**Kick-off: welding station for training colleges**

A national vocational training agency is buying welding stations for its colleges by framework tender. It needs a six-axis collaborative welding arm with a MIG torch, on its own perforated table, for trainees and for short production runs. Plan for 600 a year. This is a middle-priced product.

**Arm**
- Reach 1350 mm; payload 10 kg, centred at the tool face.
- Each axis: at least ±150°, and 120°/s with the payload.
- Repeatability ±0.1 mm. Tool face to ISO 9409-1-50-4-M6.
- It works beside people without a fence (ISO 10218-1, ISO/TS 15066), and holds its payload if power fails.
- IP54, among spatter and grinding dust.
- At most 45 kg, so that two people can lift it.

**Welding**
- 300 A at 60% duty, with a bought machine torch on a 15 mm cable. No welding current may pass through the arm.

**Supply**
- The control box is already chosen. It gives 48 V DC, 12 A continuously and 40 A for one second, and talks over CAN. Average draw: 500 W.

**Table**
- Workpieces up to 800 mm deep and 1000 mm wide; 2000 N with fixtures.
- The colleges' clamps need 16 mm holes on a 50 mm grid.
- Work height 800 to 1050 mm; floor space within 1.5 × 1.4 m; whole station under 320 kg.
- Two people roll it across a workshop, and it stands firm at work.
- Room for clamps and small parts, and a drawer for 15 kg of tools.

**Service**
- The tender scores repair on site: a college fitter must be able to change any joint with hand tools.

**Our side**
We build machines, with our own machining and sheet-metal shops. Simple tooling pays at this volume; long-run tooling doesn't. Fitters assemble everything by hand.

**Design reasoning**

**The pose that sizes everything**

1. The worst case is the payload at full level reach. It asks 10 × 9.81 × 1.35 = 132 N m of the shoulder. The arm's own mass roughly doubles that: I estimate 266 N m at the shoulder and 123 N m at the elbow. At wrist 1 the tool face is at most √(102.5² + 94²) = 139 mm away, so the payload asks 13.6 N m, or about 16 with the wrist itself. Turned fully outward, that face lies 37 mm beyond the level reach, which adds 4 N m at shoulder and elbow.

**Where the arm stands**

2. The foot goes 400 mm behind the table's middle. That leaves 902 mm of free top in front of it. A foot at the middle would leave about 500 mm, too little for an 800 mm workpiece. A foot in a corner would be 1.6 m from the opposite corner.

3. The reach is 647 (upper arm) + 600.5 (forearm) + 102.5 (wrist) = 1350 mm. With the torch down, the wrist is 284 mm above the shoulder, and the arm still reaches √(1247.5² − 284²) + 102.5 = 1317 mm. The front corners are 1206 mm away.

**Six joints from three sizes**

4. One size for all six would put three 9.5 kg joints at the wrist in place of 1.6 kg ones, and add about 300 N m at the shoulder. Six sizes would multiply patterns and spares. Three it is: two large, one medium, three small.

5. Each joint has a strain wave gear, a crossed roller output bearing and a frameless motor round a hollow shaft. A planetary gear with 3 arcmin of backlash would let the tool move 1.2 mm at full reach.

| | Needs | Motor gives, at 80% | Gear's mean / peak limit |
|---|---|---|---|
| Shoulder | 270 N m | 3.2 × 120 × 0.8 = 307 | 280 / 430 |
| Elbow | 127 N m | 1.4 × 120 × 0.8 = 134 | 140 / 200 |
| Wrist | 16 N m | 0.4 × 100 × 0.8 = 32 | 50 / 55 |

The base carries no gravity torque, and shares the shoulder's joint.

**A joint that comes off with a spanner**

6. Screws from inside would lie behind the gear, so a joint would have to be stripped to remove it. Instead, hexagon screws stand in each port. The next flange passes over them through keyholes, twists 10 or 12°, and is tightened through a seam. Twelve M6 at an assumed 10 kN and friction of 0.12 hold 12 × 10 000 × 0.12 × 0.057 = 820 N m, against a peak of 430. A split ring and a rubber band close the seam.

**Holding still without power**

7. A spring-applied disc brake would put a coil and armature round the shaft, and lengthen each joint. A spring-driven pin that drops between the four arms of a thin star is shorter. The star sits between friction linings, so the rotor slips instead of breaking the gear: 2 × 0.35 × 225 N × 19 mm = 3 N m, or 360 N m at the joint. That is above the load and below the gear's peak. The price is free travel before the pin catches.

**Light links**

8. The links are 6061 tubes, Ø110 and Ø70 with 4 mm walls, bonded to their end pieces and locked by three pins at each end. Steel tubes of the same size would add about 29 N m at the shoulder and pass the gear's 280. Stress is low: 270 N m / 34 100 mm³ = 8 MPa in the upper arm, and 127 N m / 12 950 mm³ = 10 MPa in the forearm. Tripled at the holes that is 30, against a fatigue strength of about 95.

**Wires inside, torch cable outside**

9. Power and CAN run from board to board through hollow joints with bores of 15, 13 and 8 mm. The wires simply twist over a set free length, so no slip rings are needed. The torch cable, 15.8 mm in its sleeve, can't pass an 8 mm wrist. It runs outside, gripped in rubber at four places on the arm, with free lengths of 2100, 670, 1020 and 620 mm between anchor, supports and torch.

**Keeping 300 A out of the arm**

10. There are two barriers: a phenolic sheet with insulating bushes under the arm's plate, and a 12 mm phenolic disc between grip and torch bracket. The current returns from the top by its own 70 mm² lead.

11. The bracket brings the nozzle's tip within 14 mm of the last axis, so turning the torch round a corner hardly moves the arc. Pilots, dowels and a tenon locate each joint of the bracket.

**A table that carries and rolls**

12. The top is 12 mm steel with 600 holes, on a bolted frame of folded sheet. A welded frame would need a large fixture and straightening. Two 52 mm bearers stiffen the top under the arm. Taken as a beam 1160 mm long, top and bearers see about 105 MPa from 2000 N at the middle and the top's own weight. The arm reaching forward adds about 25; S235 yields at 235.

13. Levelling feet carry the station at work, and four 300 kg castors carry it when the feet are screwed up. If one wheel lifts on an uneven floor, two opposite ones share the weight: 294 / 2 = 147 kg each. With 204 kg of work on top that becomes 249 kg, too much for 200 kg castors. The table is meant to be rolled without a workpiece, but someone will roll it loaded all the same. The arm's 270 N m can't tip a 255 kg table on feet 1.1 m apart, which takes 255 × 9.81 × 0.55 = 1380 N m.

**How the pieces are made**

- Joint housings, corner and foot: sand-cast A356, T6, then machined. Milling T-shapes from solid wastes most of the block, and die-casting tools don't pay. Mating faces and seats get machining stock.
- Last joint's hood and hose yoke: investment-cast, for the hood's 2 mm walls.
- Joint caps: moulded PC-ABS with 1.5° of draft, in simple tools.
- Flanges, hubs, carriers and the other link ends: turned aluminium, with keyholes and threads milled.
- Shafts and cable tubes: 42CrMo4, hardened and ground where seals and bearings run.
- Frame: laser-cut, folded and powder-coated S235, mostly 3 mm.
- Bought: gears, motors, bearings, solenoids, encoders, torch, castors and slides.

**Assembly and service**

1. Bolt the chassis, sides, pegboard, drawer and top together.
2. Build each joint on the bench: stator, rotor with clutch, carrier, gear, flange, cable tube, encoders, board. Run it alone.
3. Bond the links in a fixture that sets length, squareness and clocking.
4. Couple the arm from the foot outward, feeding each tail of wires into its neighbour. Close the caps.
5. Fit the torch and lay its cable into the open holders.

To change a joint, the fitter opens its cap and its neighbours', frees the wires, rolls the bands aside, springs off the split rings, takes out each seam's position screw, slackens the coupling screws and twists. The arm is then calibrated again.

**Check against the brief**

- Reach: met, 1350 mm. Payload 10 kg: not shown. The estimated torques leave 4% at the shoulder gear's mean limit and 5% at the elbow's motor, so they have to be summed piece by piece, with torch cable and supports.
- Travel: every joint turns ±175°, but the shoulder misses ±150° on this table: about 100° from upright, the elbow meets the top. Is that enough for the buyer? The cure would be a pedestal of about 647 × (cos 30° − sin 10°) = 450 mm; its stiffness and the torch cable's new lengths would have to be worked out. There are no hard stops; the controller protects the wires, and keeps the arm off the table and itself.
- Speed: met for short moves. At full motor torque the sizes give 134, 153 and 215°/s (900 W / 3.2 N m / 120 for the large one). Lifting the payload at 120°/s takes about 700 W at the shoulder, over the supply's continuous 576 W. One lift needs the 40 A peak within 35° of level (700 × cos 35° = 573 W), for 70 / 120 = 0.6 s, and for longer with the motors' losses and the other joints' draw; whether that stays within the supply's one second is to be tested. As an overloaded supply can cut out in mid-lift, the controller must slow the arm before that second is up, and space such lifts so that the mean draw stays within 500 W, or 500 / 48 = 10.4 A.
- Repeatability, IP54, 500 W average: to be tested.
- Contact safety: missed so far. Contact is sensed from motor current alone. No single fault may disable that, so an independent second circuit must also sense contact and stop the arm. What it senses and how it stops the drives have to be worked out; the forces of contact are then to be tested.
- Holding without power: met for the payload, missed so far for the people beside it. The tool can first sink about 30 mm as the pins find their arms, plus any slip. That can crush a hand, so relays that close without power must short the motor windings and slow the fall. Their rating and their room on the drive boards have to be worked out; slip from full speed is to be tested. So is the gears' load in such a stop, as the shorted motors brake on top of the clutch: at the shoulder that alone gives 360 N m, and the gear's peak is 430. The force on a hand needs a test too, as the slowed arm still rests on it with about 270 / 1.35 = 200 N.
- Tool face, hole grid: met, with four M6 on a 50 mm circle, and 16 mm holes every 50 mm.
- Welding current kept out of the arm: two barriers; insulation to be tested.
- 300 A at 60% duty: not shown. The torch is sold for 350 A; its maker has to confirm the duty, and the heat in a sleeved 15 mm cable.
- Workpiece size: met at the far corners; access close to the foot is to be tested.
- 2000 N: met in stress, at 130 of 235 MPa; sag, about 1.6 mm by the same beam, is to be tested.
- Floor space: met, 1310 × 1240 mm over handle and edge guard, about 1340 with the cable's loop, of 1500 × 1400. Height: met, 938 mm, between 800 and 1050.
- Mass: met by estimate for the arm, 38.5 of 45 kg. A top of 137 kg, 102 of folded sheet and 16 of fittings bring the station to 294 of 320 kg, without control box and feeder. It has to be weighed, and the model's 278.5 kg corrected.
- Rolling and standing: met on tipping, and on castor load even with 2000 N on top, at 249 kg of 300; the push is to be tested.
- Storage: met, with pegboard, bins and drawer. The slides bear 30 kg a pair, against 15 kg of tools and a tray of 6 kg.
- Joint change with hand tools: the couplings allow it; the wiring is to be tested. Cable ties hold the wires in the long links, and the base joint's wires are soldered to the foot's socket, so that joint is best changed with its foot.
- Cost: not costed; pieces and fitters' hours have to be priced at 600 a year.

Two weak spots remain. Shoulder and elbow gears run above their 2000 rpm ratings of 180 and 87 N m at full reach, which cuts their life there to about (180 / 270)³ = 30%; the hours in college use have to be worked out. The torch cable bends to a radius of about 40 mm near the ends of travel, so it is a wearing part. Its supports and free lengths must change until it keeps its maker's least radius over ±150°; until then, programs should stay away from those ends.

Not yet in the model that follows:

- Release waits for the relays and the second stop circuit, the torch cable's new layout and the controller's limit on lifts, and for the buyer's word on the shoulder.

design.py (build123d, millimetres) builds the pieces and their assembly, and ends with product, the parts list, where each made piece names the folder of its shop programs. Its other words: bodies: what moves as one, the first standing still; joins: how the copies of a body hold; joints: a tree, each at 0 in the pose drawn; stops: copies that meet at the end of a range; couples: gears, screws, belts and cables; order: each copy with the way it comes from, and how far; show: about six seconds of the product at work; carries: the load of its use; yearly: how many are made in a year; spec: the ratings, loads, sizes and flows of such a product; drives: what moves each axis; tools: tool points with their payload; harnesses: wires and cables with their ends, holds and runs, cut to length; tolerances: datums, sizes and fits that matter, by piece. Part 1 of 4:

FILE: design.py
"""Six-axis collaborative welding arm (10 kg, 1350 mm) with its MIG torch, on a perforated welding table."""
import math
from collections import defaultdict, namedtuple
from functools import cache

from build123d import *

# ---------------------------------------------------------------- axes
BASE_X = -400
SHOULDER_HEIGHT = 163
UPPER_ARM = 647
ELBOW_OFFSET = 123.5
FOREARM = 600.5
WRIST_OFFSET = 127.5
TOOL_OFFSET = 94
TRAVEL = 175  # each way from the upright pose; within it the controller keeps the arm off the table, itself and the hose
POSE = {"base": -3.5, "shoulder": -0.5, "elbow": -104.5, "wrist 1": -15.5, "wrist 2": -96.5, "wrist 3": 43}
# Top speeds under light load; at their full torque the three sizes of joint give 134, 153 and 215 degrees a second.
SPEED = {"base": 178, "shoulder": 178, "elbow": 223, "wrist 1": 178, "wrist 2": 237, "wrist 3": 237}

# ---------------------------------------------------------------- joint modules
# z runs from the output flange's face toward the cap, x toward the side port.
MODULE = dict(
    name=("Large", "Medium", "Small"),
    barrel_d=(145, 111, 77), port_d=(142, 108, 75), blend=(4, 3, 3),
    nose_z=(15.5, 12, 9.5), axis_z=(106, 84, 56.5), port_x=(91, 70, 46),
    rim_z=(174, 130, 90.5), cap_z=(205, 161, 121), cap_edge=(6, 5, 4), cap_wall=(3, 2.5, 2),
    # keyhole coupling
    flange_d=(136, 102, 71), flange_t=(9, 7, 5.5), lip=(7, 6, 5), hub_d=(94, 72, 48),
    stud=(6, 4, 3), stud_l=(20, 16, 12), studs=(12, 12, 10), stud_circle=(114, 87, 60),
    keyhole_d=(12.5, 9.5, 7.5), twist=(10, 10, 12), lock=(3, 3, 2.5), lock_l=(8, 8, 6), stretch=(1.6, 1.2, 0.5), fitting_bore=(76, 56, 34),
    # webs and wire way in the side port
    pocket_d=(98, 74, 51), eye_d=(44, 36, 26), web=(5, 4, 3.5), webs=(8, 8, 6), way_w=(16, 12, 10), way_x=(61.5, 46, 30),
    # strain wave gear with its crossed roller bearing
    gear=(32, 25, 17), gear_d=(130, 98, 68), gear_z=(74, 58, 42), race_d=(98, 74, 50), race_w=(20, 16, 11),
    pitch_d=(81, 63, 43), spline_d=(109, 81, 54), spline_w=(14, 10, 7), pilot_d=(52, 40, 28),
    bolt=(5, 4, 3), bolt_l=(25, 20, 14), bolts=(12, 12, 8), bolt_circle=(119.5, 89.5, 61), bolt_sink=(5.5, 4.5, 3.5),
    drive=(8, 6, 4), drive_l=(20, 16, 12), drive_circle=(72, 56, 38),
    # The gears are rated at 2000 rpm, and bear a mean load of 280, 140 and 50 N m; at 80% the motors give 307, 134 and 32 N m without end.
    ratio=(120, 120, 100), rated=(180, 87, 25), peak=(430, 200, 55),
    # motor and its shaft
    bearing=("6005", "6804", "6802"), seat_d=(25, 20, 15), bearing_d=(47, 32, 24), bearing_w=(12, 7, 5),
    seal_d=(42, 28, 21), seal_w=(5, 4, 4), shaft_way=(33, 23, 18), web_z=(94, 72, 53),
    stator_d=(115, 85, 55), stator_bore=(74, 52, 32), stator_l=(39, 27, 16), winding=(7, 6, 3),
    shaft_d=(32, 25, 18), shaft_bore=(19.5, 16, 11), watts=(900, 450, 150), motor_nm=(3.2, 1.4, 0.4),
    # The bearings' spring holds the rotor on its front seat against the wave generator's thrust, 270, 162 and 65 N at peak torque
    preload_n=(300, 190, 80), preload_bore=(40.5, 27.4, 20.4),
    # Pin brake and slip clutch. Two linings with a friction of 0.35 slip at 3, 1.4 and 0.45 N m: 360, 168 and 45 N m at the joint,
    # over the full load and under the gear's peak
    clutch_d=(30, 24, 18), clutch_t=(2, 2, 1), star_d=(46, 37, 27), star_t=(1.5, 1.5, 1),
    spring_d=(38, 30, 24), spring_l=(6, 4, 2.5), spring_free=(12, 9, 6.5), spring_n=(225, 130, 57),
    clip_t=(1.5, 1.2, 1.2), clip_groove=(28.6, 22.9, 17), clip_land=(3, 2.2, 1.8),  # DIN 471
    pin_r=(38, 31, 21), solenoid_d=(19, 19, 12), solenoid_l=(16, 16, 12), solenoid_thread=(10, 10, 6), solenoid_pitch=(1, 1, 0.75), pin_d=(5, 5, 3),
    # carrier, encoders, cable tube and drive board
    room_d=(136, 103, 70), carrier_z=(149, 112, 79.5), carrier_t=(6, 5, 5), fix=(4, 3, 3), fix_l=(12, 10, 10), fix_r=(63, 47, 31.5),
    tube_d=(17, 15, 10), tube_bore=(15, 13, 8), tube_bearing=("6703", "6702", "6700"), tube_bearing_d=(23, 21, 15), tube_seal_d=(23, 21, 14),
    plate_d=(40, 33, 25), plate_screw=(3, 2.5, 2), plate_circle=(32, 26, 19.5), bush_bore=(7.2, 3.8, 3.8), bush_seat=(10, 6, 6), bush_d=(14, 8.5, 8.5),
    code_d=(42, 36, 26), code_bore=(28, 24, 18), reader_r=(33, 26, 20), lead_r=(53, 39, 25.6),
    bus_amps=(12, 4, 4), motor_amps=(21, 12, 3), motor_wire=("AWG14", "AWG18", "AWG24"), lead_l=((75, 55, 75), (60, 50, 65), (48, 45, 55)),
    twist_l=(190, 144, 108), port_tails=((35, 50), (27, 40), (23, 36)), centre_tails=((41, 27), (23, 26), (24, 25)),  # bus wires: in the tube, and to power and CAN
    bus_out=((-42, -2), (-28, -2), (-25, 9)),
    board_d=(112, 92, 66), spacer_l=(25, 20, 18), spacer_r=(47, 38, 27), standoff_l=(40, 35, 27), standoff_r=(56, 42, 28),
)
Module = namedtuple("Module", MODULE)
LARGE, MEDIUM, SMALL = (Module(*column) for column in zip(*MODULE.values()))
LONG_PORT_X = WRIST_OFFSET - SMALL.axis_z
RIM_SLANT = 14
NECK = 2  # carries the sliding ring
CREASE = [(40, 13.5), (28, 24.5), (10, 31), (-15, 26), (-40, 13)]  # x, z on the wrist housings
LEAD_IN = 0.5
PLAY, RIM_PLAY = 0.05, 0.1  # on the diameter of small and large pilots
GEAR_PLAY, CLOSE_PLAY, TUBE_PLAY = 0.01, 0.03, 0.01  # of the gear (h6 in H6), of centre plate and code rings, and of the ground cable tube
CARRIER_PLAY = 0.015  # of the carrier's pilot (h6 in H7), which keeps rotor and wave generator on the gear's axis
CAM_PRESS, BEARING_PRESS, SEAL_PRESS = 0.04, 0.01, 0.3  # on the diameter
DOWEL_FIT = 0.02  # a dowel's hole is reamed so much under where it is pressed in, and so much over where it slips in
RING_PLAY, RING_ARC = 0.3, 358
BOND = 0.3  # on the diameter of bonded spigots
GASKET_T, GASKET_GAP = 3, 2  # closed-cell foam, free and squeezed
CAP_SLEEVE_D, CAP_SLEEVE_L = 4.5, 2  # takes the screw's force off the plastic
CAP_DRAFT = 1.5
CAP_GROOVE_PITCH, CAP_GROOVE_W, CAP_GROOVE_DEPTH = 7, 2, 0.4
SPRING_GAP, SPRING_FLOOR, PIN_GAP = 0.8, 1.5, 0.7
ROOM_RELIEF, SEAT_LEAD_IN = 0.4, 0.4
LINING_T, CLUTCH_FLAT, CLUTCH_PLAY = 1, 1, 0.2
PLATE_T, BUSH_LIP, TUBE_SEAL_W, TUBE_BEARING_W = 2.5, 1.5, 3, 4
O_CORD, O_GLAND, O_GROOVE = 2, 1.6, 2.7  # the O-rings that shut the gear's grease in: squeezed by a fifth, in grooves filled to 73%
END_GAP = 0.3  # behind the circular spline and before the centre plate's hub
HUB_SEAT, HUB_L, HUB_COLLAR, HUB_SCREW_ANGLES = 3.5, 8.5, 4, (135, 225)
CODE_T, CODE_GAP, BOARD_T, READER_LEG, READER_SEAT = 1.5, 0.5, 1.6, 5, 1
SINK_W, SINK_PITCH, SINK_SCREW_Y, SINK_SEAT, PAD_W, PAD_T, PAD_GAP, PAD_ROWS = 24, 12, 31.5, 9, 6, 1.5, 2.2, (22, 38)  # the large boards' heat bridge
DRIVE_SCREWS, STAR_ARMS = 8, 4
STANDOFF_ANGLE, SPACER_ANGLE = 60, 90  # the first of three each
STANDOFF_STUD = 4
FIX_ANGLES = (76, 195, 284)
MOTOR_ANGLE, READER_ANGLE, SIGNAL_ANGLE, BRAKE_ANGLE = 120, 228, 240, 262

# ---------------------------------------------------------------- foot, tubes, tool end
FOOT_D, FOOT_T, FOOT_BORE, FOOT_CIRCLE = 220, 20, 100, 190
FOOT_H = SHOULDER_HEIGHT - LARGE.axis_z
SOCKET_Z, SOCKET_X = 39, 68
UPPER_D, FORE_D, TUBE_WALL, SPIGOT_L = 110, 70, 4, 30
FLARE_Z, ELBOW_COLLAR_Z, WRIST_COLLAR_Z = 38, 18, 18
# A link is bonded in a fixture that holds its two ends by their pilots and bolt circles, square, clocked and at their distance; the sawn tube floats in its glue gaps.
# Three pins lock each end: pressed to the floor of blind holes in the spigot, potted in wide holes of the tube, flush and painted over
LINK_DOWELS, LINK_DOWEL_L, LINK_DOWEL_WAY, LINK_DOWEL_DEPTH, LINK_END_GAP, SPIGOT_WALL = 3, 8, 5.8, 8.1, 0.3, 7.5
MOUNT_HOLE, MOUNT_H = 3, 8  # cable tie mounts in the tubes' fittings
UPPER_SPAN = UPPER_ARM - LARGE.port_x - MEDIUM.port_x
UPPER_TUBE_L = UPPER_SPAN - FLARE_Z - ELBOW_COLLAR_Z
CORNER_DROP = ELBOW_OFFSET - MEDIUM.axis_z
CORNER_X, CORNER_DEPTH, CORNER_SKIRT, CORNER_BORE, CORNER_WAY, CORNER_BAND = 59, 81, 10, 70, 46, 3
CORNER_STEP = 66  # lies under the band
FORE_TUBE_L = FOREARM - SMALL.port_x - WRIST_COLLAR_Z - CORNER_X - CORNER_BAND
TOOL_Z = SMALL.axis_z - TOOL_OFFSET
TOOL_RING_T, TOOL_RING_BORE, TOOL_RING_CIRCLE, TOOL_RING_SINK = 8, 44, 62, 3.5
TOOL_ROOM_D, TOOL_FLOOR_Z, TOOL_BOARD_D, TOOL_BOARD_R, TOOL_SPACER = 54, -25, 50, 19, 5
TOOL_SOCKET_Z, TOOL_SOCKET_R, TOOL_SOCKET_ANGLE = -15, 36.5, 90
ISO_PILOT, ISO_RECESS, ISO_CIRCLE, ISO_STEP, ISO_THREAD = 63, 31.5, 50, 6, 9  # ISO 9409-1-50-4-M6
ISO_PIN_HOLE = 6.01  # that standard's 6 H7; the pin is pressed into the tool, and comes off with it

# ---------------------------------------------------------------- grip and torch; z is 0 at the tool face
GRIP_D, GRIP_BORE, GRIP_L, GRIP_PILOT = 60, 38, 77, 4
BUTTON_Z, BUTTON_R, BUTTON_ANGLES, GRIP_PANEL_W, GRIP_PANEL_L = -11, 28.5, (225, 315), 20, 42
GRIP_CABLE_Z, GRIP_CABLE_ANGLE = -55, 118
INSULATOR_D, INSULATOR_T, GRIP_SINK, STEM_CIRCLE = 66, 12, 8, 23
HEAD_CAP_D, HEAD_CAP_L, HEAD_CAP_T = 12.5, 6, 1.2  # cover the earthed screw heads beside the stem
# Steel sleeves take the preload of all eight screws through the insulator, and a plate spreads the stem's pull over it
GRIP_SLEEVE_D, STEM_SLEEVE_D, STEM_SLEEVE_BORE, STEM_PLATE_D, STEM_PLATE_T = 10, 8, 5.3, 32, 4
INSULATOR_PILOT, STEM_PILOT_D, STEM_PILOT_L, STEM_THREAD = 2, 8, 4, 8.2
STEM_DOWEL_R, MOUNT_DOWEL_L, MOUNT_DOWEL_DEPTH = 12.5, 8, 4.6  # a dowel clocks the insulator on the grip, and another the stem on the insulator
TENON_W, TENON_L, TENON_PLAY, TENON_GAP = 10, 3, 0.05, 0.2  # the bar's tenon bears on the floor, flanks and round end of the stem's mortise; anodising takes 0.02 of its play
STEM_D, STEM_T, BLADE_T, BLADE_W, BLADE_L = 35, 18, 8, 26, 60
BAR_Z, BAR_H, BAR_T, BAR_PITCH = -136, 26, 12, 14
TORCH_X, TORCH_LEAN, TORCH_D, TORCH_WAIST, WAIST_PLAY = 120, 16, 41, 26, 0.2
TORCH_BACK, TORCH_NECK, TORCH_BEND, TORCH_TIP, NOZZLE_L, NOZZLE_SCREW_R = 110, 160, 19, 108, 58, 12
CLAMP_TOP, CLAMP_L, CLAMP_NOSE, CLAMP_HEEL_R, CLAMP_EAR, CLAMP_EAR_T, CLAMP_GAP = 5, 36, 27, 5, 58, 10, 1  # clamp and cap lie flush in the torch's waist
PINCH_R, PINCH_SEAT, PINCH_Z, PINCH_THREAD, PINCH_POCKET = 16.5, 5, (-3, -23), 6, 6
CLAMP_HOLES = [(-39, -4), (-50, -15)]  # x, z from the torch's axis, 5 below the clamp's top
CLAMP_DOWELS, CLAMP_DOWEL_L, CLAMP_DOWEL_DEPTH = [(-52, -6.5), (-34.5, -14.5)], 16, 7.5
KEY_Z, KEY_L, KEY_OUT, KEY_PLAY, KEYWAY_DEPTH = -5, 12, 2, 0.04, 2.5  # a pin in the clamp's seat clocks the torch by its keyway

# ---------------------------------------------------------------- hose supports
HOSE_D, HOSE_GRIP = 15, 15.8  # bare, and in its sleeve
CLIP_AT, CLIP_REACH, CLIP_SEAT, CLIP_STEM_W, CLIP_STEM_H = (95, 300), 120, 91, 16, 14  # along the upper arm tube
CLIP_D, CLIP_W, CLIP_EAR, CLIP_PITCH, KEEPER_SEAT = 26, 35, 7, 26.5, 5  # clips and head are split, and open for the made-up torch lead
LINER_D, LINER_L, LINER_RIM, LINER_RIM_T, LINER_TAIL = 20, 28, 22, 1.5, 5
SADDLE_AT, SADDLE_H, SADDLE_L, SADDLE_PITCH, SADDLE_SEAT = (70, 440), 60, 44, 28, 41  # along the forearm tube
GUIDE_H, GUIDE_PIN, GUIDE_W, GUIDE_T, GUIDE_LEAN, GUIDE_TURN = 48, 5, 10, 1.5, 15, 20
GUIDE_SPOT, GUIDE_SINK, GUIDE_STUD, GUIDE_THREAD = 11, 1.6, 10, 12
SADDLE_NOTCH_D, SADDLE_NOTCH_Y = 16, 32
HOOD_D, HOOD_Z, HOOD_SEAT_T, HOOD_LIP = 82, 150, 4, 2
HOOD_BORE, HOOD_SPIGOT, HOOD_SINK = 78, 2.5, 3
PILLAR_L, PILLAR_STUD = 60, 10  # carry the hood, and screw through the carrier into the casting
HOOD_ROOF = SMALL.carrier_z + SMALL.carrier_t + PILLAR_L
SLEEVE_D, SLEEVE_L, KNOB_Z, KNOB_ANGLE = 35, 35, 21, 205
POST_D, POST_WALL, POST_OFFSET, POST_PLAY, POST_HEADING = 25, 3, 20, 0.5, 205
POST_FOOT, POST_BEND, POST_RADIUS, POST_TIP = 42, 15, 120, 43
YOKE_D, YOKE_H, YOKE_SPIGOT, PIVOT_BOSS_D, PIVOT_BOSS_L, PIVOT_HOLE = 28, 16, 20, 22, 36, 6.1
EYE_D, EYE_EDGE, EYE_RISE, EYE_SHOULDER, EYE_PITCH, EYE_SPOT, EYE_ROOM = 56, 4, 21, 9, 36, 7, 4
TONGUE_W, TONGUE_PLAY, EYE_TILT = 16, 0.05, -5  # the pivot screw draws the yoke's cheeks onto the tongue, and so locks the head's tilt

# ---------------------------------------------------------------- table
TOP_L, TOP_W, TOP_T, TOP_Z = 1270, 1240, 12, 938
GUARD_L, GUARD_NOSE, GUARD_R, GUARD_LEG, GUARD_T, GUARD_SCREWS, GUARD_PITCH = 800, 12, 8, 22, 6, 5, 190  # keeps the torch hose off the back edge
GUARD_HOLE, GUARD_SWELL = 6, 4  # the guard swells and shrinks along its slots, under screws that are only snug and go in with thread locker
GRID, GRID_HOLE, GRID_X, GRID_Y = 50, 16, 25, 24
ARM_PLATE_L, ARM_PLATE_W, ARM_PLATE_T, ARM_PLATE_BOLTS = 260, 220, 22, (200, 150)
PLATE_SHEET, BOLT_BUSH_D, BOLT_BUSH_T = 3, 32, 3  # insulate the earthed arm from the top, which carries the welding current
RETURN_AT, LUG_L, LUG_W, LUG_T, LUG_D = (-621, 500), 55, 24, 4, 16.5  # the welding return, under the solid back margin of the top
RETURN_D, P_CLIP_REACH, P_CLIP_W, P_CLIP_T = 13, 20, 16, 2
RETURN_CLIP_AT = (RETURN_AT[0] + P_CLIP_REACH, RETURN_AT[1] + 100)
ANCHOR_D, ANCHOR_RISE, ANCHOR_SPACER = 16, 10.5, 30  # the P-clip that anchors the sleeved torch hose on the back apron
FRAME_X, FRAME_Y, SHEET = 586, 573, 3
FRAME_Z = TOP_Z - TOP_T
LEG_W, LEG_Z, SOLE_W, SOLE_T, FOOT_INSET = 80, 82, 52, 12, 26
LEG_ROW, LEG_ROW_Z, LEG_ROW_PITCH, LEG_ROW_COUNT = 40, 239, 53, 11
APRON_Z, APRON_FLANGE, APRON_ROW_Z, SIDE_END = 792, 40, 845, 8
APRON_NOTCH_INSET, APRON_NOTCH_L, APRON_NOTCH_H = 158, 40, 6
APRON_BOLTS = [(65, 907), (30, 875), (65, 841)]  # from the corner, height
RAIL_BOLTS = [(30, 162), (65, 162)]
TOP_BOLT_INSET, TOP_BOLTS_X, TOP_BOLTS_Y = 26, (-425, 425), (-400, 0, 400)
RAIL_Z, RAIL_TOP, RAIL_W, SIDE_RAIL_T, RAIL_LIP_Z = 138, 185, 135, 4, 160
BEARER_Y, BEARER_BOLT = 150, (105, 900)
TIE_X, TIE_Z, TIE_PITCH = -40, 807, 32
HANGER_Y, HANGER_BOLT = 486, (463, 900)
TRAY_L, TRAY_W, TRAY_H, TRAY_Z, THIN = 450, 946, 29, 757, 1.5
SLIDE_X, SLIDE_L, SLIDE_H, SLIDE_PITCH, SLIDE_TRAVEL = 375, 400, 27, 320, 280
SLIDE_Z, SLIDE_BASE = TRAY_Z + 16, 5.5
PANEL_L, PANEL_H, PANEL_Z, PANEL_T, PANEL_R, PANEL_INSET, PANEL_SCREWS_Z = 1060, 616, 481, 2, 45, 68, (265, 690)
PEG_X, PEG_Y, PEG_BOTTOM, PEG_TOP, PEG_FLANGE, CHEEK_FLANGE = 417, FRAME_Y - SHEET - THIN, 190, 750, 35, 28
PEG_HOLE, PEG_PITCH_Y, PEG_PITCH_Z, PEG_COLUMNS, PEG_ROWS, PEG_ROW_Z = 10, 38.5, 39, 29, 13, 229
PEG_BOLT_X, PEG_BOLTS_Y, PEG_LEG_ROWS = 435, (90, 448), (0, 9)
LUG_PLAY = 0.4  # of the hooks' and bins' lugs on the bare sheet, of which the powder coat takes 0.14
HOOK_ROW, HOOK_COLUMN, HOOKS, DOUBLE_HOOK_ROW, DOUBLE_HOOK_COLUMN, DOUBLE_HOOKS = 8, -7, 9, 5, -5, 5
BINS, BIN_Y, BIN_PITCH, BIN_W, BIN_L, BIN_H, BIN_Z = 5, -205, 110, 96, 125, 75, 599
BIN_RAIL_ROW, BIN_RAIL_BOLTS, BIN_RAIL_STEP = 10, (-PEG_PITCH_Y, 2 * PEG_PITCH_Y), 12
BIN_TAB_W, BIN_TAB_H, BIN_HOOK_W, BIN_SLOT_H = 72, 22, 40, 13
BIN_RIB, BIN_RIB_X, BIN_RIB_H, BIN_LABEL_Z, BIN_LABEL_H = 5, 92, 2, 26, 26
HANDLE_Y, HANDLE_Z, HANDLE_OUT, HANDLE_D, HANDLE_SOCKET = 130, 851, 60, 25, 15
BLOCK_L, BLOCK_W, BLOCK_H, BLOCK_PITCH = 80, 34, 38, 20
CASTOR_X, WHEEL_Y, WHEEL_Z, WHEEL_D, WHEEL_W, TRAIL, CASTOR_BOLTS = 352, 500, 50.5, 100, 48, 30, (84, 64)
AXLE_W, AXLE_H = 120, 40  # the channels that join each pair of castors

# ---------------------------------------------------------------- screws
# Those of gears, couplings, foot and torch mount are class 10.9 or better, and go in with thread locker, as do the hose supports'.
# The insulator's M5 and M6 are drawn to 6 and 10 N m, the hood's pillars and screws to 1 N m.
PITCH = {2: 0.4, 2.5: 0.45, 3: 0.5, 4: 0.7, 5: 0.8, 6: 1, 8: 1.25, 10: 1.5, 12: 1.75}
CLEAR = {2: 2.4, 2.5: 2.9, 3: 3.4, 4: 4.5, 5: 5.5, 6: 6.6, 8: 9, 10: 11, 12: 13.5}
HEAD = {2: 3.8, 2.5: 4.5, 3: 5.5, 4: 7, 5: 8.5, 6: 10, 8: 13, 10: 16, 12: 18}
KEY = {2: 1.5, 2.5: 2, 3: 2.5, 4: 3, 5: 4, 6: 5, 8: 6, 10: 8, 12: 10}
BUTTON_HEAD = {2.5: (4.7, 1.3, 1.5), 3: (5.7, 1.65, 2), 4: (7.6, 2.2, 2.5), 5: (9.5, 2.75, 3), 6: (10.5, 3.3, 4), 8: (14, 4.4, 5)}
PAN_HEAD = {2: (4, 1.6), 2.5: (5, 2.1), 3: (5.6, 2.4)}
FLATS = {3: 5.5, 4: 7, 5: 8, 6: 10, 8: 13, 12: 18}
HEX_HEAD = {3: 2, 4: 2.8, 6: 4, 8: 5.3}
WASHER = {6: (6.4, 12, 1.6), 10: (10.5, 20, 2), 12: (13, 24, 2.5)}
CAPTIVE_WASHER = {3: (7, 0.5), 4: (9, 0.8), 6: (12, 1.6)}  # ISO 10673 type N, 300 HV
NUT_H = {5: 4.7, 6: 5.2, 8: 6.8, 12: 10.8}

UP = (Align.CENTER, Align.CENTER, Align.MIN)
DOWN = (Align.CENTER, Align.CENTER, Align.MAX)


# ================================================================ sketches and features
def outline(points, plane=Plane.XY):
    """A closed outline; a third number breaks that corner: a chamfer, or a radius if negative."""
    with BuildSketch(plane) as sketch:
        with BuildLine():
            Polyline([p[:2] for p in points], close=True)
        make_face()
        for x, y, size in (p for p in points if len(p) == 3):
            corner = sketch.vertices().sort_by_distance((x, y, 0))[0]
            chamfer(corner, size) if size > 0 else fillet(corner, -size)
    return sketch.sketch


def half_section(*points):
    """The half section of a round piece, from (diameter, z) corners."""
    return outline([(d / 2, *rest) for d, *rest in points], Plane.XZ)


def ring(bore, outside, z, length):
    return half_section((bore, z), (outside, z), (outside, z + length), (bore, z + length))


def strip(path, t, plane=Plane.XY):
    """The section of a folded sheet that lies to the left of a square-cornered path; bends have the inside radius t."""
    path = [Vector(p) for p in path]
    ways = [(b - a).normalized() for a, b in zip(path, path[1:])]
    lefts = [Vector(-way.Y, way.X) * t for way in ways]
    near, far = [], []
    for k, p in enumerate(path):
        if k in (0, len(ways)):
            q, radii = p + lefts[min(k, len(ways) - 1)], [(), ()]
        else:
            q, radii = p + lefts[k - 1] + lefts[k], [(-2 * t,), (-t,)][::1 if ways[k - 1].cross(ways[k]).Z > 0 else -1]
        near.append((p.X, p.Y, *radii[0]))
        far.append((q.X, q.Y, *radii[1]))
    return outline(near + far[::-1], plane)


def hexagon(flats, z=0):
    with BuildSketch(Plane.XY.offset(z)) as sketch:
        RegularPolygon(flats / 2, 6, major_radius=False)
    return sketch.sketch


def at_angle(r, angle, z=0):
    return Vector(r * math.cos(math.radians(angle)), r * math.sin(math.radians(angle)), z)


def circle_of(d, count, z=0, start=0, flip=False):
    """Places on a bolt circle, facing +z, or -z if flipped."""
    return [Pos(at_angle(d / 2, start + 360 * k / count, z)) * Rot(180 * flip, 0, 0) for k in range(count)]


def facing(at, way):
    return Plane(Vector(at), z_dir=way).location


def radial(r, angle, z):
    return facing(at_angle(r, angle, z), at_angle(1, angle))


def drilled(d, depth):
    Cylinder(d / 2, depth, align=DOWN, mode=Mode.SUBTRACT)


def tapped(m, depth):
    """A blind thread, with the tap drill three pitches deeper."""
    drilled(m, depth)
    drilled(core_d(m), depth + 3 * PITCH[m])


def core_d(m):
    return round(m - PITCH[m] + 0.001, 2 if m <= 3 else 1)


def counterbored(m, sink, depth):
    drilled(HEAD[m] + 1, sink)
    drilled(CLEAR[m], depth)


def spot_faced(d):
    Cylinder(d / 2, 5, align=UP, mode=Mode.SUBTRACT)


# ================================================================ keyhole coupling
def stud_places(s, z=0):
    return circle_of(s.stud_circle, s.studs, z, 180 / s.studs)


def lock_place(s, d):
    """The radial position screw, midway between two keyholes."""
    return radial(d / 2, 75 / s.studs, s.lip / 2)


def port_corners(s):
    """The lip that centres a keyhole flange, from the outside inward."""
    return [(s.port_d, s.lip), (s.flange_d, s.lip, LEAD_IN), (s.flange_d, 0)]


def flange_corners(s):
    """A keyhole flange and the spanner gap behind it."""
    return [(s.flange_d - RIM_PLAY, 0, LEAD_IN), (s.flange_d - RIM_PLAY, s.flange_t), (s.hub_d, s.flange_t), (s.hub_d, s.nose_z)]


def port_holes(s, place=Location()):
    with Locations([place * at for at in stud_places(s)]):
        tapped(s.stud, s.stud_l - s.flange_t + 2 * PITCH[s.stud])
    with Locations(place * lock_place(s, s.port_d)):
        drilled(CLEAR[s.lock], 4)


def keyholes(s):
    with BuildSketch() as sketch:
        for k in range(s.studs):
            angle = (k + 0.5) * 360 / s.studs
            with BuildLine(mode=Mode.PRIVATE):
                slot = CenterArc((0, 0), s.stud_circle / 2, angle, s.twist)
            SlotArc(slot, CLEAR[s.stud])
            with Locations(slot @ 1):
                Circle(s.keyhole_d / 2)
    return sketch.sketch


def flange_holes(s):
    extrude(keyholes(s), s.flange_t, dir=(0, 0, 1), mode=Mode.SUBTRACT)
    with Locations(lock_place(s, s.flange_d)):
        tapped(s.lock, 2 * s.lock)


def seam_t(s):
    return (s.port_d - s.flange_d) / 4


def seam_w(s):
    return s.nose_z + NECK - s.lip - RING_PLAY


def make_sliding_ring(s):
    """A split ring, sprung over the spanner gap."""
    bore = s.flange_d + RING_PLAY
    with BuildPart() as part:
        revolve(ring(bore, bore + 2 * seam_t(s), 0, seam_w(s)), Axis.Z, RING_ARC)
    return part.part


def make_band(s):
    """Stretched over the sliding ring."""
    seat = s.flange_d + RING_PLAY + 2 * seam_t(s)
    with BuildPart() as part:
        revolve(ring(seat - s.stretch, seat + 2 * seam_t(s), 0, seam_w(s)))
    return part.part


# ================================================================ joint module, made pieces
def port_place(s, port_x=None):
    return Plane((port_x or s.port_x, 0, s.axis_z), x_dir=(0, 0, 1), z_dir=(1, 0, 0)).location


def rim_plane(s, lift=0):
    return Plane(Pos(0, 0, s.rim_z) * Rot(0, -RIM_SLANT, 0)).offset(lift)


def stator_z(s):
    return s.web_z + 1


def collar_z(s):
    return stator_z(s) + s.stator_l - s.winding + 0.5


def clip_z(s):
    return s.carrier_z - s.clip_land - s.clip_t


def star_z(s):
    return clip_z(s) - s.clutch_t - LINING_T - s.star_t


def spring_z(s):
    return star_z(s) - LINING_T - s.clutch_t - s.spring_l


def deck_z(s):
    return s.carrier_z + s.carrier_t


def rear_z(s):
    """The rear bearing's outer face."""
    return s.carrier_z + s.bearing_w


def carrier_top(s):
    return rear_z(s) + SPRING_GAP + SPRING_FLOOR


def hub_z(s):
    """Where the motor hub ends and the output hub begins."""
    return rear_z(s) + HUB_L


def reader_z(s):
    return hub_z(s) + CODE_GAP


def output_code_z(s):
    return reader_z(s) + BOARD_T + CODE_GAP


def generator_z(s):
    return s.gear_z - s.spline_w - 1


def board_z(s):
    return deck_z(s) + s.spacer_l


def cable_tube_span(s):
    return BOARD_T + BUSH_LIP + 0.4, output_code_z(s) + CODE_T + HUB_COLLAR - 0.6


def recess_z(s):
    """The floor of the output ring's recess for the flange's pilot."""
    return s.nose_z + 2.5


def gland_z(s):
    """Where the centre plate's hub ends, and shuts in the cable tube's O-ring."""
    return recess_z(s) - END_GAP


def spline_ring_bore(s):
    return s.pitch_d + 3


def pilot_z(s):
    return s.carrier_z + 3


def ledge_z(s):
    return s.nose_z + s.race_w


def fix_places(s, z):
    return [Pos(at_angle(s.fix_r, angle, z)) for angle in FIX_ANGLES]


def pillar_places(z):
    return circle_of(2 * SMALL.fix_r, 3, z, STANDOFF_ANGLE)


def housing_bores(s):
    """Diameter and floor of each seat that is bored from the rear: carrier, stator, winding, bearing, seal, shaft."""
    return [(s.room_d, s.carrier_z), (s.stator_d + PLAY, stator_z(s) + s.winding), (s.stator_d - 2, s.web_z),
            (s.bearing_d + 0.01, s.web_z - s.bearing_w), (s.seal_d, s.web_z - s.bearing_w - s.seal_w - 0.5), (s.shaft_way, s.gear_z)]


@cache
def housing_skin(s, port_x, stock=0):
    """The T of barrel and port, with stock on its three ends."""
    front, top = s.nose_z + NECK, s.cap_z
    with BuildPart() as part:
        revolve(half_section((0, s.nose_z - stock), (s.port_d, s.nose_z - stock), (s.port_d, front),
                             (s.barrel_d, front + (1 if s is SMALL else 10)), (s.barrel_d, top), (0, top)))
        with Locations(port_place(s, port_x) * Pos(0, 0, s.lip + stock)):
            Cylinder(s.port_d / 2, port_x + s.lip + stock, align=DOWN)
        fillet([e for e in part.edges() if e.geom_type not in (GeomType.LINE, GeomType.CIRCLE)], s.blend)
        if s is SMALL:
            with BuildPart(mode=Mode.SUBTRACT):
                with BuildSketch(Plane.XZ):
                    with BuildLine():
                        Spline(CREASE)
                        Polyline(CREASE[-1], (CREASE[-1][0], 0), (CREASE[0][0], 0), CREASE[0])
                    make_face()
                extrude(amount=s.barrel_d, both=True)
                revolve(ring(s.port_d, s.barrel_d + 1, front, 25), mode=Mode.INTERSECT)
        split(bisect_by=rim_plane(s, stock), keep=Keep.BOTTOM)
    return part.part


@cache
def port_pockets(s, port_x):
    """The cored hollows behind the port's face: sectors between webs, the eye and the wire way to the board."""
    face = Plane(port_place(s, port_x)).offset(3)
    with BuildPart() as part:
        with BuildSketch(face) as sectors:
            Circle(s.pocket_d / 2)
            Circle(s.eye_d / 2 + s.web, mode=Mode.SUBTRACT)
            with PolarLocations(s.pocket_d / 4, s.webs):
                Rectangle(s.pocket_d / 2 + 2, s.web, mode=Mode.SUBTRACT)
            Rectangle(s.pocket_d, s.way_w + 2 * s.web + 1, align=(Align.MIN, Align.CENTER), mode=Mode.SUBTRACT)
            fillet(sectors.vertices(), s.web - 2)
        extrude(amount=-(port_x + 3 - s.barrel_d / 4))
        Cylinder(s.barrel_d / 2, s.cap_z, align=UP, mode=Mode.SUBTRACT)
        with BuildSketch(face):
            Circle(s.eye_d / 2)
            SlotCenterPoint((s.stud_circle / 4, 0), (s.way_w / 2 - 1, 0), s.way_w)
        extrude(amount=-(port_x + 3 - s.way_x))
    return part.part


def make_housing(s, port_x=None):
    port_x = port_x or s.port_x
    bores = housing_bores(s)
    seats = [(s.room_d + ROOM_RELIEF, s.cap_z), (s.room_d + ROOM_RELIEF, pilot_z(s)), (s.room_d, pilot_z(s)), bores[0]]
    for (_, top), (d, floor) in zip(bores, bores[1:]):
        seats += [(d, top) if floor in (s.web_z, s.gear_z) else (d, top, SEAT_LEAD_IN), (d, floor)]
    skin, pockets = housing_skin(s, port_x), port_pockets(s, port_x)
    with BuildPart() as recess:
        revolve(half_section((0, 0), (s.flange_d, 0), (s.flange_d, s.lip - LEAD_IN), (s.flange_d + 2 * LEAD_IN, s.lip), (0, s.lip)))
    with BuildPart() as part:
        add(skin)
        revolve(half_section((0, s.cap_z), *seats, (s.spline_d + 1, s.gear_z), (s.spline_d + 1, ledge_z(s)), (s.gear_d + GEAR_PLAY, ledge_z(s)),
                             (s.gear_d + GEAR_PLAY, s.nose_z + 0.3), (s.gear_d + GEAR_PLAY + 0.6, s.nose_z), (0, s.nose_z)), mode=Mode.SUBTRACT)
        revolve(ring(s.flange_d, s.barrel_d + 2, s.nose_z, NECK), mode=Mode.SUBTRACT)
        add(port_place(s, port_x) * recess.part, mode=Mode.SUBTRACT)
        add(pockets, mode=Mode.SUBTRACT)
        port_holes(s, port_place(s, port_x))
        with Locations(gear_bolt_places(s, ledge_z(s))):
            tapped(s.bolt, s.bolt_sink + s.bolt_l - s.race_w + 1.5)
        with Locations(fix_places(s, s.carrier_z) + pillar_places(s.carrier_z) * (port_x == SMALL.port_x)):
            tapped(s.fix, s.fix_l - s.carrier_t + 1.5)
    return part.part


def cap_body(s, wall=0):
    """The cap's outside, or the room under it, before the slant is cut."""
    low = s.rim_z - s.barrel_d / 2 * math.tan(math.radians(RIM_SLANT)) - 2
    d = s.barrel_d + 0.6 - 2 * wall
    taper = 2 * (s.cap_z - wall - low) * math.tan(math.radians(CAP_DRAFT))
    with BuildPart() as part:
        revolve(half_section((0, low), (d, low), (d - taper, s.cap_z - wall, wall - s.cap_edge), (0, s.cap_z - wall)))
    return part.part


def standoff_places(s, z):
    return circle_of(2 * s.standoff_r, 3, z, STANDOFF_ANGLE)


def boss_z(s):
    return deck_z(s) + s.standoff_l


def make_cap(s):
    outside, room, roof = cap_body(s), cap_body(s, s.cap_wall), s.cap_z - s.cap_wall - boss_z(s)
    with BuildPart() as boss:
        revolve(half_section((0, 0), (9, 0), (9.6, roof, -0.8), (11.4, roof), (11.4, roof + 1), (0, roof + 1)))
    with BuildPart() as part:
        add(outside)
        add(room, mode=Mode.SUBTRACT)
        split(bisect_by=rim_plane(s, GASKET_GAP), keep=Keep.TOP)
        with Locations(standoff_places(s, boss_z(s))):
            add(boss.part)
            Cylinder(CAP_SLEEVE_D / 2, CAP_SLEEVE_L, align=UP, mode=Mode.SUBTRACT)
        with Locations(standoff_places(s, boss_z(s) + CAP_SLEEVE_L)):
            Cone(3.1, 3.4, 10, align=UP, mode=Mode.SUBTRACT)
        reach = s.standoff_r - 5
        count = int(reach / CAP_GROOVE_PITCH - 0.2)
        with BuildSketch(Plane.XY.offset(s.cap_z)):
            for k in range(-count, count + 1):
                with Locations((k * CAP_GROOVE_PITCH, 0)):
                    SlotOverall(2 * math.sqrt(reach ** 2 - (k * CAP_GROOVE_PITCH) ** 2), CAP_GROOVE_W, rotation=90)
        extrude(amount=-CAP_GROOVE_DEPTH, taper=20, mode=Mode.SUBTRACT)
    return part.part


def make_gasket(s):
    stretch = 1 / math.cos(math.radians(RIM_SLANT))
    with BuildPart() as part:
        with BuildSketch():
            Ellipse(s.barrel_d / 2 * stretch, s.barrel_d / 2)
            Ellipse(s.room_d / 2 * stretch + 0.2, s.room_d / 2 + 0.2, mode=Mode.SUBTRACT)
        extrude(amount=GASKET_T)
    return part.part


def flange_section(s):
    bore = s.tube_d + 4
    return half_section((s.plate_d + 0.5, 0, 0.3), *flange_corners(s), (s.pilot_d - PLAY, s.nose_z), (s.pilot_d - PLAY, s.nose_z + 2, LEAD_IN),
                        (bore, s.nose_z + 2), (bore, PLATE_T, 0.3), (s.plate_d + 0.5, PLATE_T))


def make_flange(s):
    with BuildPart() as part:
        revolve(flange_section(s))
        flange_holes(s)
        with Locations(circle_of(s.drive_circle, DRIVE_SCREWS, flip=True)):
            counterbored(s.drive, s.drive + 0.5, s.nose_z)
        with Locations(circle_of(s.plate_circle, 3, PLATE_T, flip=True)):
            tapped(s.plate_screw, 5)
    return part.part


def centre_plate_section(s):
    hub, seat, end, stop = s.tube_d + 4 - CLOSE_PLAY, s.tube_d + CLOSE_PLAY, gland_z(s), cable_tube_span(s)[0]
    return half_section((s.bush_seat, 0), (s.plate_d, 0, 0.3), (s.plate_d, PLATE_T), (hub, PLATE_T), (hub, end, 0.3), (seat, end, 0.3), (seat, stop),
                        (s.tube_bore + 1, stop), (s.tube_bore + 1, BOARD_T), (s.bush_seat, BOARD_T))


def make_centre_plate(s):
    with BuildPart() as part:
        revolve(centre_plate_section(s))
        with Locations(circle_of(s.plate_circle, 3, flip=True)):
            drilled(CLEAR[s.plate_screw], PLATE_T)
    return part.part


def make_cable_tube(s):
    """Hardened and ground for the inner seal's lip, the O-ring and the bearing at its free end."""
    (root, end), d = cable_tube_span(s), s.tube_d - TUBE_PLAY
    with BuildPart() as part:
        revolve(half_section((s.tube_bore, root), (d, root), (d, end, LEAD_IN), (s.tube_bore, end)))
    return part.part


def shaft_seats(s):
    """Diameter, start and end of the ground seats: pressed into the wave generator, k5 in the front bearing, bonded in the magnet rotor, k5 in the rear bearing."""
    return [(s.seat_d - 1 + CAM_PRESS, generator_z(s), s.gear_z - 1), (s.seat_d + BEARING_PRESS, s.gear_z - 1, s.web_z),
            (s.shaft_d, s.web_z + 3, collar_z(s)), (s.seat_d + BEARING_PRESS, s.carrier_z, rear_z(s) + HUB_SEAT)]


def rotor_shaft_section(s, stock=0):
    (cam, front, step), (seat, _, _), (magnet, ramp, stop), (_, _, end) = [(d + 2 * stock, *span) for d, *span in shaft_seats(s)]
    shoulder, groove, land = s.seat_d + 2.5, clip_z(s) - 0.1, clip_z(s) + s.clip_t
    return half_section((s.shaft_bore, front), (cam, front, 0.3 + stock), (cam, step), (seat, step, 0.2 + stock / 4), (seat, s.web_z),
                        (shoulder, s.web_z), (shoulder, s.web_z + 1), (magnet, ramp + 4 * stock / (s.shaft_d - shoulder)), (magnet, stop), (s.spring_d, stop),
                        (s.spring_d, spring_z(s)), (s.clutch_d, spring_z(s)), (s.clutch_d, groove), (s.clip_groove, groove), (s.clip_groove, land), (s.clutch_d, land),
                        (s.clutch_d, s.carrier_z - 0.6), (shoulder, s.carrier_z), (seat, s.carrier_z), (seat, end, LEAD_IN + stock), (s.shaft_bore, end))


def make_rotor_shaft(s):
    with BuildPart() as part:
        revolve(rotor_shaft_section(s))
        with Locations([(0, side * (s.clutch_d - CLUTCH_FLAT), spring_z(s)) for side in (-1, 1)]):
            Box(s.clutch_d, s.clutch_d, s.carrier_z, align=UP, mode=Mode.SUBTRACT)
    return part.part


def make_clutch_ring(s):
    """Keyed to the shaft's two flats."""
    with BuildSketch() as eye:
        Circle((s.clutch_d + CLUTCH_PLAY) / 2)
        Rectangle(s.star_d, s.clutch_d - 2 * CLUTCH_FLAT + CLUTCH_PLAY, mode=Mode.INTERSECT)
    with BuildPart() as part:
        Cylinder(s.star_d / 2, s.clutch_t, align=UP)
        extrude(eye.sketch, s.clutch_t, mode=Mode.SUBTRACT)
    return part.part


def make_brake_star(s):
    """Thin and light: it alone is stopped dead by the pin, and the rotor slips on between the linings."""
    with BuildPart() as part:
        with BuildSketch() as star:
            Circle(s.star_d / 2)
            with PolarLocations(0, STAR_ARMS):
                Rectangle(s.pin_r + s.pin_d / 3, s.pin_d + 2, align=(Align.MIN, Align.CENTER))
            fillet(star.vertices(), 1.5)
            Circle((s.clutch_d + CLUTCH_PLAY) / 2, mode=Mode.SUBTRACT)
        extrude(amount=s.star_t)
    return part.part


def motor_hub_section(s):
    front, end, bore, neck = rear_z(s), hub_z(s), s.seat_d + BEARING_PRESS - CAM_PRESS, s.seat_d + 2.5
    seat, race, lip, floor = s.code_bore - CLOSE_PLAY, s.tube_bearing_d - BEARING_PRESS, s.tube_bearing_d - 2, hub_z(s) - TUBE_BEARING_W
    return half_section((bore, front, 0.3), (neck, front), (neck, floor - 0.5), (s.code_bore + 4, floor - 0.5), (s.code_bore + 4, end - CODE_T), (seat, end - CODE_T), (seat, end, 0.3),
                        (race, end, 0.3), (race, floor), (lip, floor), (lip, front + HUB_SEAT + 0.2), (bore, front + HUB_SEAT + 0.2))


def make_motor_hub(s):
    """Pressed on the shaft's end, and drawn off by its flange; carries the motor's code ring and the cable tube's bearing."""
    with BuildPart() as part:
        revolve(motor_hub_section(s))
    return part.part

def output_hub_section(s):
    front, stop, nose, seat, collar = hub_z(s), output_code_z(s) + CODE_T, s.tube_d + 1.5, s.tube_d + 4 - CLOSE_PLAY, s.tube_d + 8
    return half_section((s.tube_d + TUBE_PLAY, front), (nose, front), (nose, reader_z(s)), (seat, reader_z(s), 0.3), (seat, stop), (collar, stop),
                        (collar, stop + HUB_COLLAR, 0.3), (s.tube_d + TUBE_PLAY, stop + HUB_COLLAR, 0.3))


def hub_screw_places(s):
    return [radial(s.tube_d / 2 + 4, angle, output_code_z(s) + CODE_T + HUB_COLLAR / 2) for angle in HUB_SCREW_ANGLES]


def make_output_hub(s):
    """Carries the output's code ring; it stops on the cable tube's bearing, which sets the ring's gap."""
    with BuildPart() as part:
        revolve(output_hub_section(s))
        with Locations(hub_screw_places(s)):
            drilled(2, 5)
    return part.part


def sink_places(z):
    return [Pos(socket_spots(LARGE)["J5"][0] + side * SINK_PITCH / 2, SINK_SCREW_Y, z) for side in (-1, 1)]


def heat_bridge_corners():
    """y, z: two lands under the rows of transistors, a groove for the motor terminal's pins, and an overhang that clears the encoders."""
    deck, top = deck_z(LARGE), board_z(LARGE) - PAD_GAP
    a, b, c, d = (y + side * PAD_W / 2 for y in PAD_ROWS for side in (-1, 1))
    return [(b + 2, deck), (d, deck), (d, top), (c, top), (c, top - 2.5), (b + 1, top - 2.5), (b, top), (a, top), (a, top - 3), (a + 4, top - 3.5), (b + 2, deck + SINK_SEAT)]


def make_heat_bridge():
    """Leads the transistors' heat through two gap pads into the carrier and the casting."""
    with BuildPart() as part:
        extrude(outline(heat_bridge_corners(), Plane.YZ.offset(socket_spots(LARGE)["J5"][0])), SINK_W / 2, both=True)
        with Locations(sink_places(board_z(LARGE))):
            counterbored(3, LARGE.spacer_l - SINK_SEAT, LARGE.spacer_l)
    return part.part


def make_gap_pad():
    with BuildPart() as part:
        Box(SINK_W, PAD_W, PAD_T, align=UP)
    return part.part


def carrier_section(s):
    boss, floor, rim = s.bearing_d + 5, rear_z(s) + SPRING_GAP, s.room_d - CARRIER_PLAY
    return half_section((s.bearing_d + 0.01, s.carrier_z, 0.3), (rim, s.carrier_z, LEAD_IN), (rim, deck_z(s), 0.3), (boss, deck_z(s)),
                        (boss, carrier_top(s), 0.3), (s.bearing_d - 4, carrier_top(s)), (s.bearing_d - 4, floor), (s.bearing_d + 0.01, floor))


def carrier_notches(s):
    """Angle, radius of the round end's centre and width of the ways for the bus wires and the motor leads."""
    return [(0, s.way_x + 1, s.way_w), (MOTOR_ANGLE, s.lead_r + 1, s.way_w - 2)]


def notches(ways, rim_d, z=0):
    with BuildSketch(Plane.XY.offset(z)) as sketch:
        for angle, r, width in ways:
            SlotCenterPoint(at_angle(rim_d / 2 + 5, angle), at_angle(r, angle), width)
    return sketch.sketch


def make_carrier(s, hooded=False):
    """Under a cap it has threads for the standoffs; under the hood, plain holes for the pillars' studs."""
    pillars, standoffs = (pillar_places(deck_z(s)), []) if hooded else ([], standoff_places(s, deck_z(s)))
    with BuildPart() as part:
        revolve(carrier_section(s))
        extrude(notches(carrier_notches(s), s.room_d, s.carrier_z), s.carrier_t, dir=(0, 0, 1), mode=Mode.SUBTRACT)
        with Locations(fix_places(s, deck_z(s)) + pillars):
            drilled(CLEAR[s.fix], s.carrier_t)
        with Locations(standoffs + circle_of(2 * s.spacer_r, 3, deck_z(s), SPACER_ANGLE) + sink_places(deck_z(s)) * (s is LARGE)):
            drilled(3, s.carrier_t)
        with Locations(circle_of(2 * s.reader_r, 2, deck_z(s))):
            drilled(READER_LEG, READER_SEAT)
            drilled(2.5, s.carrier_t)
        with Locations(at_angle(s.pin_r, BRAKE_ANGLE, deck_z(s))):
            drilled(s.solenoid_thread, s.carrier_t)
    return part.part


def socket_spots(s):
    """Where the drive board's terminals and sockets stand."""
    r = s.board_d / 2
    return {"J1": (r - 19, 2), "J2": s.bus_out, "J3": (r - 11, -7.5 - (r - 33) / 6), "J4": (7, s.tube_d / 2 + 7),
            "J5": (-0.2 * r - 1, 0.6 * r - 5), "J6": (-0.5 * r + 12, -0.87 * r + 5), "J7": (-0.5 * r + 7, -0.87 * r + 13)}


def board_notches(s):
    r = s.board_d / 2
    return [(0, r, s.way_w), (MOTOR_ANGLE, r, 8), (SIGNAL_ANGLE, r, 9)] + [(STANDOFF_ANGLE + 120 * k, s.standoff_r, 7) for k in range(3)]


def make_drive_board(s):
    with BuildPart() as part:
        revolve(ring(s.bush_seat, s.board_d, 0, BOARD_T))
        extrude(notches(board_notches(s), s.board_d), BOARD_T, dir=(0, 0, 1), mode=Mode.SUBTRACT)
        with Locations(circle_of(2 * s.spacer_r, 3, BOARD_T, SPACER_ANGLE)):
            drilled(3.2, BOARD_T)
    return part.part


# ================================================================ joint module, bought pieces
def raceway(s, d):
    middle = s.nose_z + s.race_w / 2
    return [(d, s.nose_z), (d, middle - 1.5), (d + 3, middle), (d, middle + 1.5)]


def gear_bolt_places(s, z):
    return circle_of(s.bolt_circle, s.bolts, z, 180 / s.bolts, flip=True)


def make_output_outer_ring(s):
    end = s.gear_z - s.spline_w
    with BuildPart() as part:
        revolve(half_section(*raceway(s, s.race_d + 0.1), (s.race_d + 0.1, end), (s.spline_d, end), (s.spline_d, ledge_z(s)),
                             (s.gear_d, ledge_z(s), LEAD_IN), (s.gear_d, s.nose_z)))
        pockets = [((k + 0.5) * 360 / s.bolts, s.bolt_circle / 2, HEAD[s.bolt] + 1) for k in range(s.bolts)]
        extrude(notches(pockets, s.gear_d, s.nose_z), s.bolt_sink, dir=(0, 0, 1), mode=Mode.SUBTRACT)
        with Locations(gear_bolt_places(s, s.nose_z)):
            drilled(CLEAR[s.bolt], end)
    return part.part


def make_output_inner_ring(s):
    """An O-ring in its counterbore seals it to the cable tube, which turns with it."""
    end, gland, floor = s.nose_z + s.race_w, s.tube_d + 2 * O_GLAND, gland_z(s) + O_GROOVE
    with BuildPart() as part:
        revolve(half_section(*raceway(s, s.race_d), (s.race_d, end), (s.tube_d + 1, end), (s.tube_d + 1, floor), (gland, floor), (gland, recess_z(s), LEAD_IN),
                             (s.pilot_d, recess_z(s)), (s.pilot_d, s.nose_z, LEAD_IN)))
        with Locations(circle_of(s.drive_circle, DRIVE_SCREWS, s.nose_z, flip=True)):
            drilled(s.drive, s.race_w - 1.5)
    return part.part


def make_circular_spline(s):
    """An O-ring in its back face seals it to the housing's web."""
    front, back, cord = s.gear_z - s.spline_w, s.gear_z - END_GAP, spline_ring_bore(s) + O_CORD
    with BuildPart() as part:
        revolve(half_section((s.pitch_d + 0.2, front), (s.spline_d, front), (s.spline_d, back, LEAD_IN), (s.pitch_d + 0.2, back)))
        revolve(ring(cord - O_GROOVE, cord + O_GROOVE, s.gear_z - O_GLAND, O_GLAND), mode=Mode.SUBTRACT)
    return part.part


def make_flexspline(s):
    boss, teeth, end = s.nose_z + s.race_w, s.gear_z - s.spline_w, s.gear_z - 0.5
    with BuildPart() as part:
        revolve(half_section((s.tube_d + 1, boss), (s.pilot_d, boss), (s.pilot_d, boss + 1.5), (s.pitch_d - 1, boss + 1.5, -2), (s.pitch_d - 1, teeth),
                             (s.pitch_d, teeth), (s.pitch_d, end), (s.pitch_d - 2, end), (s.pitch_d - 2, boss + 2, -1.5), (s.pilot_d, boss + 2),
                             (s.pilot_d, boss + 3), (s.tube_d + 1, boss + 3)))
    return part.part


def make_wave_generator(s):
    """Its hub holds the inner seal, and its web has two holes for a puller."""
    front, back, d = generator_z(s), s.gear_z - 1, s.pitch_d - 2.1
    nose, hub = front - TUBE_SEAL_W - 0.5, s.seat_d + 6
    with BuildPart() as part:
        revolve(half_section((s.tube_seal_d, nose, 0.3), (hub, nose), (hub, front + 2), (0.75 * d, front + 2), (0.75 * d, front), (d, front, LEAD_IN), (d, back),
                             (0, back), (0, front), (s.tube_seal_d, front)))
        with Locations((0, 0, back)):
            drilled(s.seat_d - 1, back - front)
        with Locations(circle_of((hub + 0.75 * d) / 2, 2, back)):
            drilled(s.bolt, back)
    return part.part


def make_stator(s):
    z, iron, end = stator_z(s), stator_z(s) + s.winding, stator_z(s) + s.stator_l
    inner, outer = s.stator_bore + 2, s.stator_d - 2.5
    with BuildPart() as part:
        revolve(half_section((inner, z, -1), (outer, z, -1), (outer, iron), (s.stator_d, iron, 0.3), (s.stator_d, end - s.winding), (outer, end - s.winding), (outer, end),
                             (inner, end, -1), (inner, end - s.winding), (s.stator_bore, end - s.winding), (s.stator_bore, iron), (inner, iron)))
    return part.part


def make_magnet_rotor(s):
    with BuildPart() as part:
        revolve(ring(s.shaft_d + PLAY, s.stator_bore - 1, stator_z(s) + s.winding - 0.5, s.stator_l - 2 * s.winding + 1))
    return part.part


def ball_track(bore, outside, width, play=0):
    d, middle = bore + 0.32 * (outside - bore) + play, width / 2
    return [(d, 0), (d, middle - 0.5), (d + 1, middle), (d, middle + 0.5), (d, width)]


def rotor_bearing(s):
    return s.seat_d, s.bearing_d, s.bearing_w


def tube_bearing(s):
    return s.tube_d, s.tube_bearing_d, TUBE_BEARING_W


def make_bearing_inner(bore, outside, width):
    with BuildPart() as part:
        revolve(half_section((bore, 0, 0.3), *ball_track(bore, outside, width), (bore, width, 0.3)))
    return part.part


def make_bearing_outer(bore, outside, width):
    with BuildPart() as part:
        revolve(half_section(*ball_track(bore, outside, width, 0.1), (outside, width, 0.3), (outside, 0, 0.3)))
    return part.part


def make_lip_seal(shaft, outside, width):
    lip, rim, wall = shaft - SEAL_PRESS, outside + SEAL_PRESS, min(2, (outside - shaft) / 3)
    with BuildPart() as part:
        revolve(half_section((lip, 0), (shaft + wall, 0), (shaft + 1.5 * wall, width - 1), (outside - wall, width - 1), (outside - wall, 0),
                             (rim, 0, 0.3), (rim, width, 0.3), (shaft + 1, width), (lip, 1)))
    return part.part


def make_wave_spring(s):
    with BuildPart() as part:
        revolve(ring(s.preload_bore, s.bearing_d - 0.6, 0, SPRING_GAP + 0.2))
    return part.part


def make_clutch_spring(s):
    with BuildPart() as part:
        revolve(ring(s.clutch_d + 0.6, s.spring_d, 0, s.spring_l))
    return part.part


def make_circlip(s):
    rim = s.clip_groove + s.clutch_d / 4
    with BuildPart() as part:
        with BuildSketch():
            Circle(rim / 2)
            with Locations((rim / 2, 0)):
                RectangleRounded(4, 10, 1.5)
                with GridLocations(0, 6, 1, 2):
                    Circle(1, mode=Mode.SUBTRACT)
                Rectangle(rim / 2, 2, mode=Mode.SUBTRACT)
            Circle(s.clip_groove / 2, mode=Mode.SUBTRACT)
        extrude(amount=s.clip_t)
    return part.part


def brake_stroke(s):
    return s.star_t + 2 * PIN_GAP


def solenoid_nose(s):
    """The threaded nose guides the pin down to the star."""
    return deck_z(s) - star_z(s) - s.star_t - PIN_GAP


def plunger_corners(s, play=0, stroke=0):
    end = s.solenoid_l - 3
    return [(s.pin_d + play, end - 4 - stroke), (s.pin_d + 3 + play, end - 4 - stroke), (s.pin_d + 3 + play, end), (0, end)]


def make_solenoid(s):
    with BuildPart() as part:
        revolve(half_section((0, s.solenoid_l), (s.solenoid_d, s.solenoid_l, LEAD_IN), (s.solenoid_d, 0), (s.solenoid_thread, 0), (s.solenoid_thread, -solenoid_nose(s)),
                             (s.pin_d + 0.1, -solenoid_nose(s)), *plunger_corners(s, 0.1, brake_stroke(s))))
    return part.part


def make_brake_pin(s):
    """The solenoid's plunger: pulled clear of the star by the coil, and pushed between the arms by the solenoid's own spring."""
    tip = -solenoid_nose(s)
    with BuildPart() as part:
        revolve(half_section((0, tip), (s.pin_d, tip, 0.3), *plunger_corners(s)))
    return part.part


def make_code_ring(s, bore):
    with BuildPart() as part:
        revolve(ring(bore, s.code_d, 0, CODE_T))
    return part.part


def reader_screw_l(s):
    return min(l for l in (16, 20, 25) if l >= reader_z(s) + BOARD_T - deck_z(s) + READER_SEAT + 4)


def make_encoder_reader(s):
    """Reads the rotor's ring with its front and the output's ring with its back; its two legs stand in seats of the carrier."""
    with BuildPart() as part:
        with BuildSketch(Plane.XY.offset(reader_z(s))):
            Circle(s.code_d / 2 + 1)
            SlotCenterToCenter(2 * s.reader_r, 6)
            Circle(s.tube_d / 2 + 2.5, mode=Mode.SUBTRACT)
        extrude(amount=BOARD_T)
        with Locations(circle_of(2 * s.reader_r, 2, deck_z(s) - READER_SEAT)):
            Cylinder((READER_LEG - CLOSE_PLAY) / 2, reader_z(s) - deck_z(s) + READER_SEAT, align=UP)
            Cylinder(CLEAR[2.5] / 2, reader_screw_l(s), align=UP, mode=Mode.SUBTRACT)
    return part.part


def make_cable_bush(s):
    """A slit rubber grommet that grips the bus wires: one in the centre plate and one in the board, so that they twist only in the tube between."""
    with BuildPart() as part:
        revolve(half_section((s.bush_bore, -BUSH_LIP, -0.5), (s.bush_d, -BUSH_LIP, -1), (s.bush_d, 0), (s.bush_seat, 0), (s.bush_seat, BOARD_T), (s.bush_d, BOARD_T),
                             (s.bush_d, BOARD_T + BUSH_LIP, -1), (s.bush_bore, BOARD_T + BUSH_LIP, -0.5)))
    return part.part


def make_tie_mount():
    with BuildPart() as part:
        revolve(half_section((0, -6), (MOUNT_HOLE + 0.08, -6, LEAD_IN), (MOUNT_HOLE + 0.08, 0), (6, 0.3), (6, 2), (0, 2)))
        with Locations((0, 0, 2)):
            Box(5, 3, MOUNT_H - 2, align=UP)
        with Locations((0, 0, MOUNT_H - 2.5)):
            Box(3, 3, 2, mode=Mode.SUBTRACT)
    return part.part


def make_standoff(length, stud=STANDOFF_STUD, m=3):
    with BuildPart() as part:
        extrude(hexagon(m + 2), length)
        Cylinder(m / 2, stud, align=DOWN)
        with Locations((0, 0, length)):
            drilled(m, 8)
    return part.part
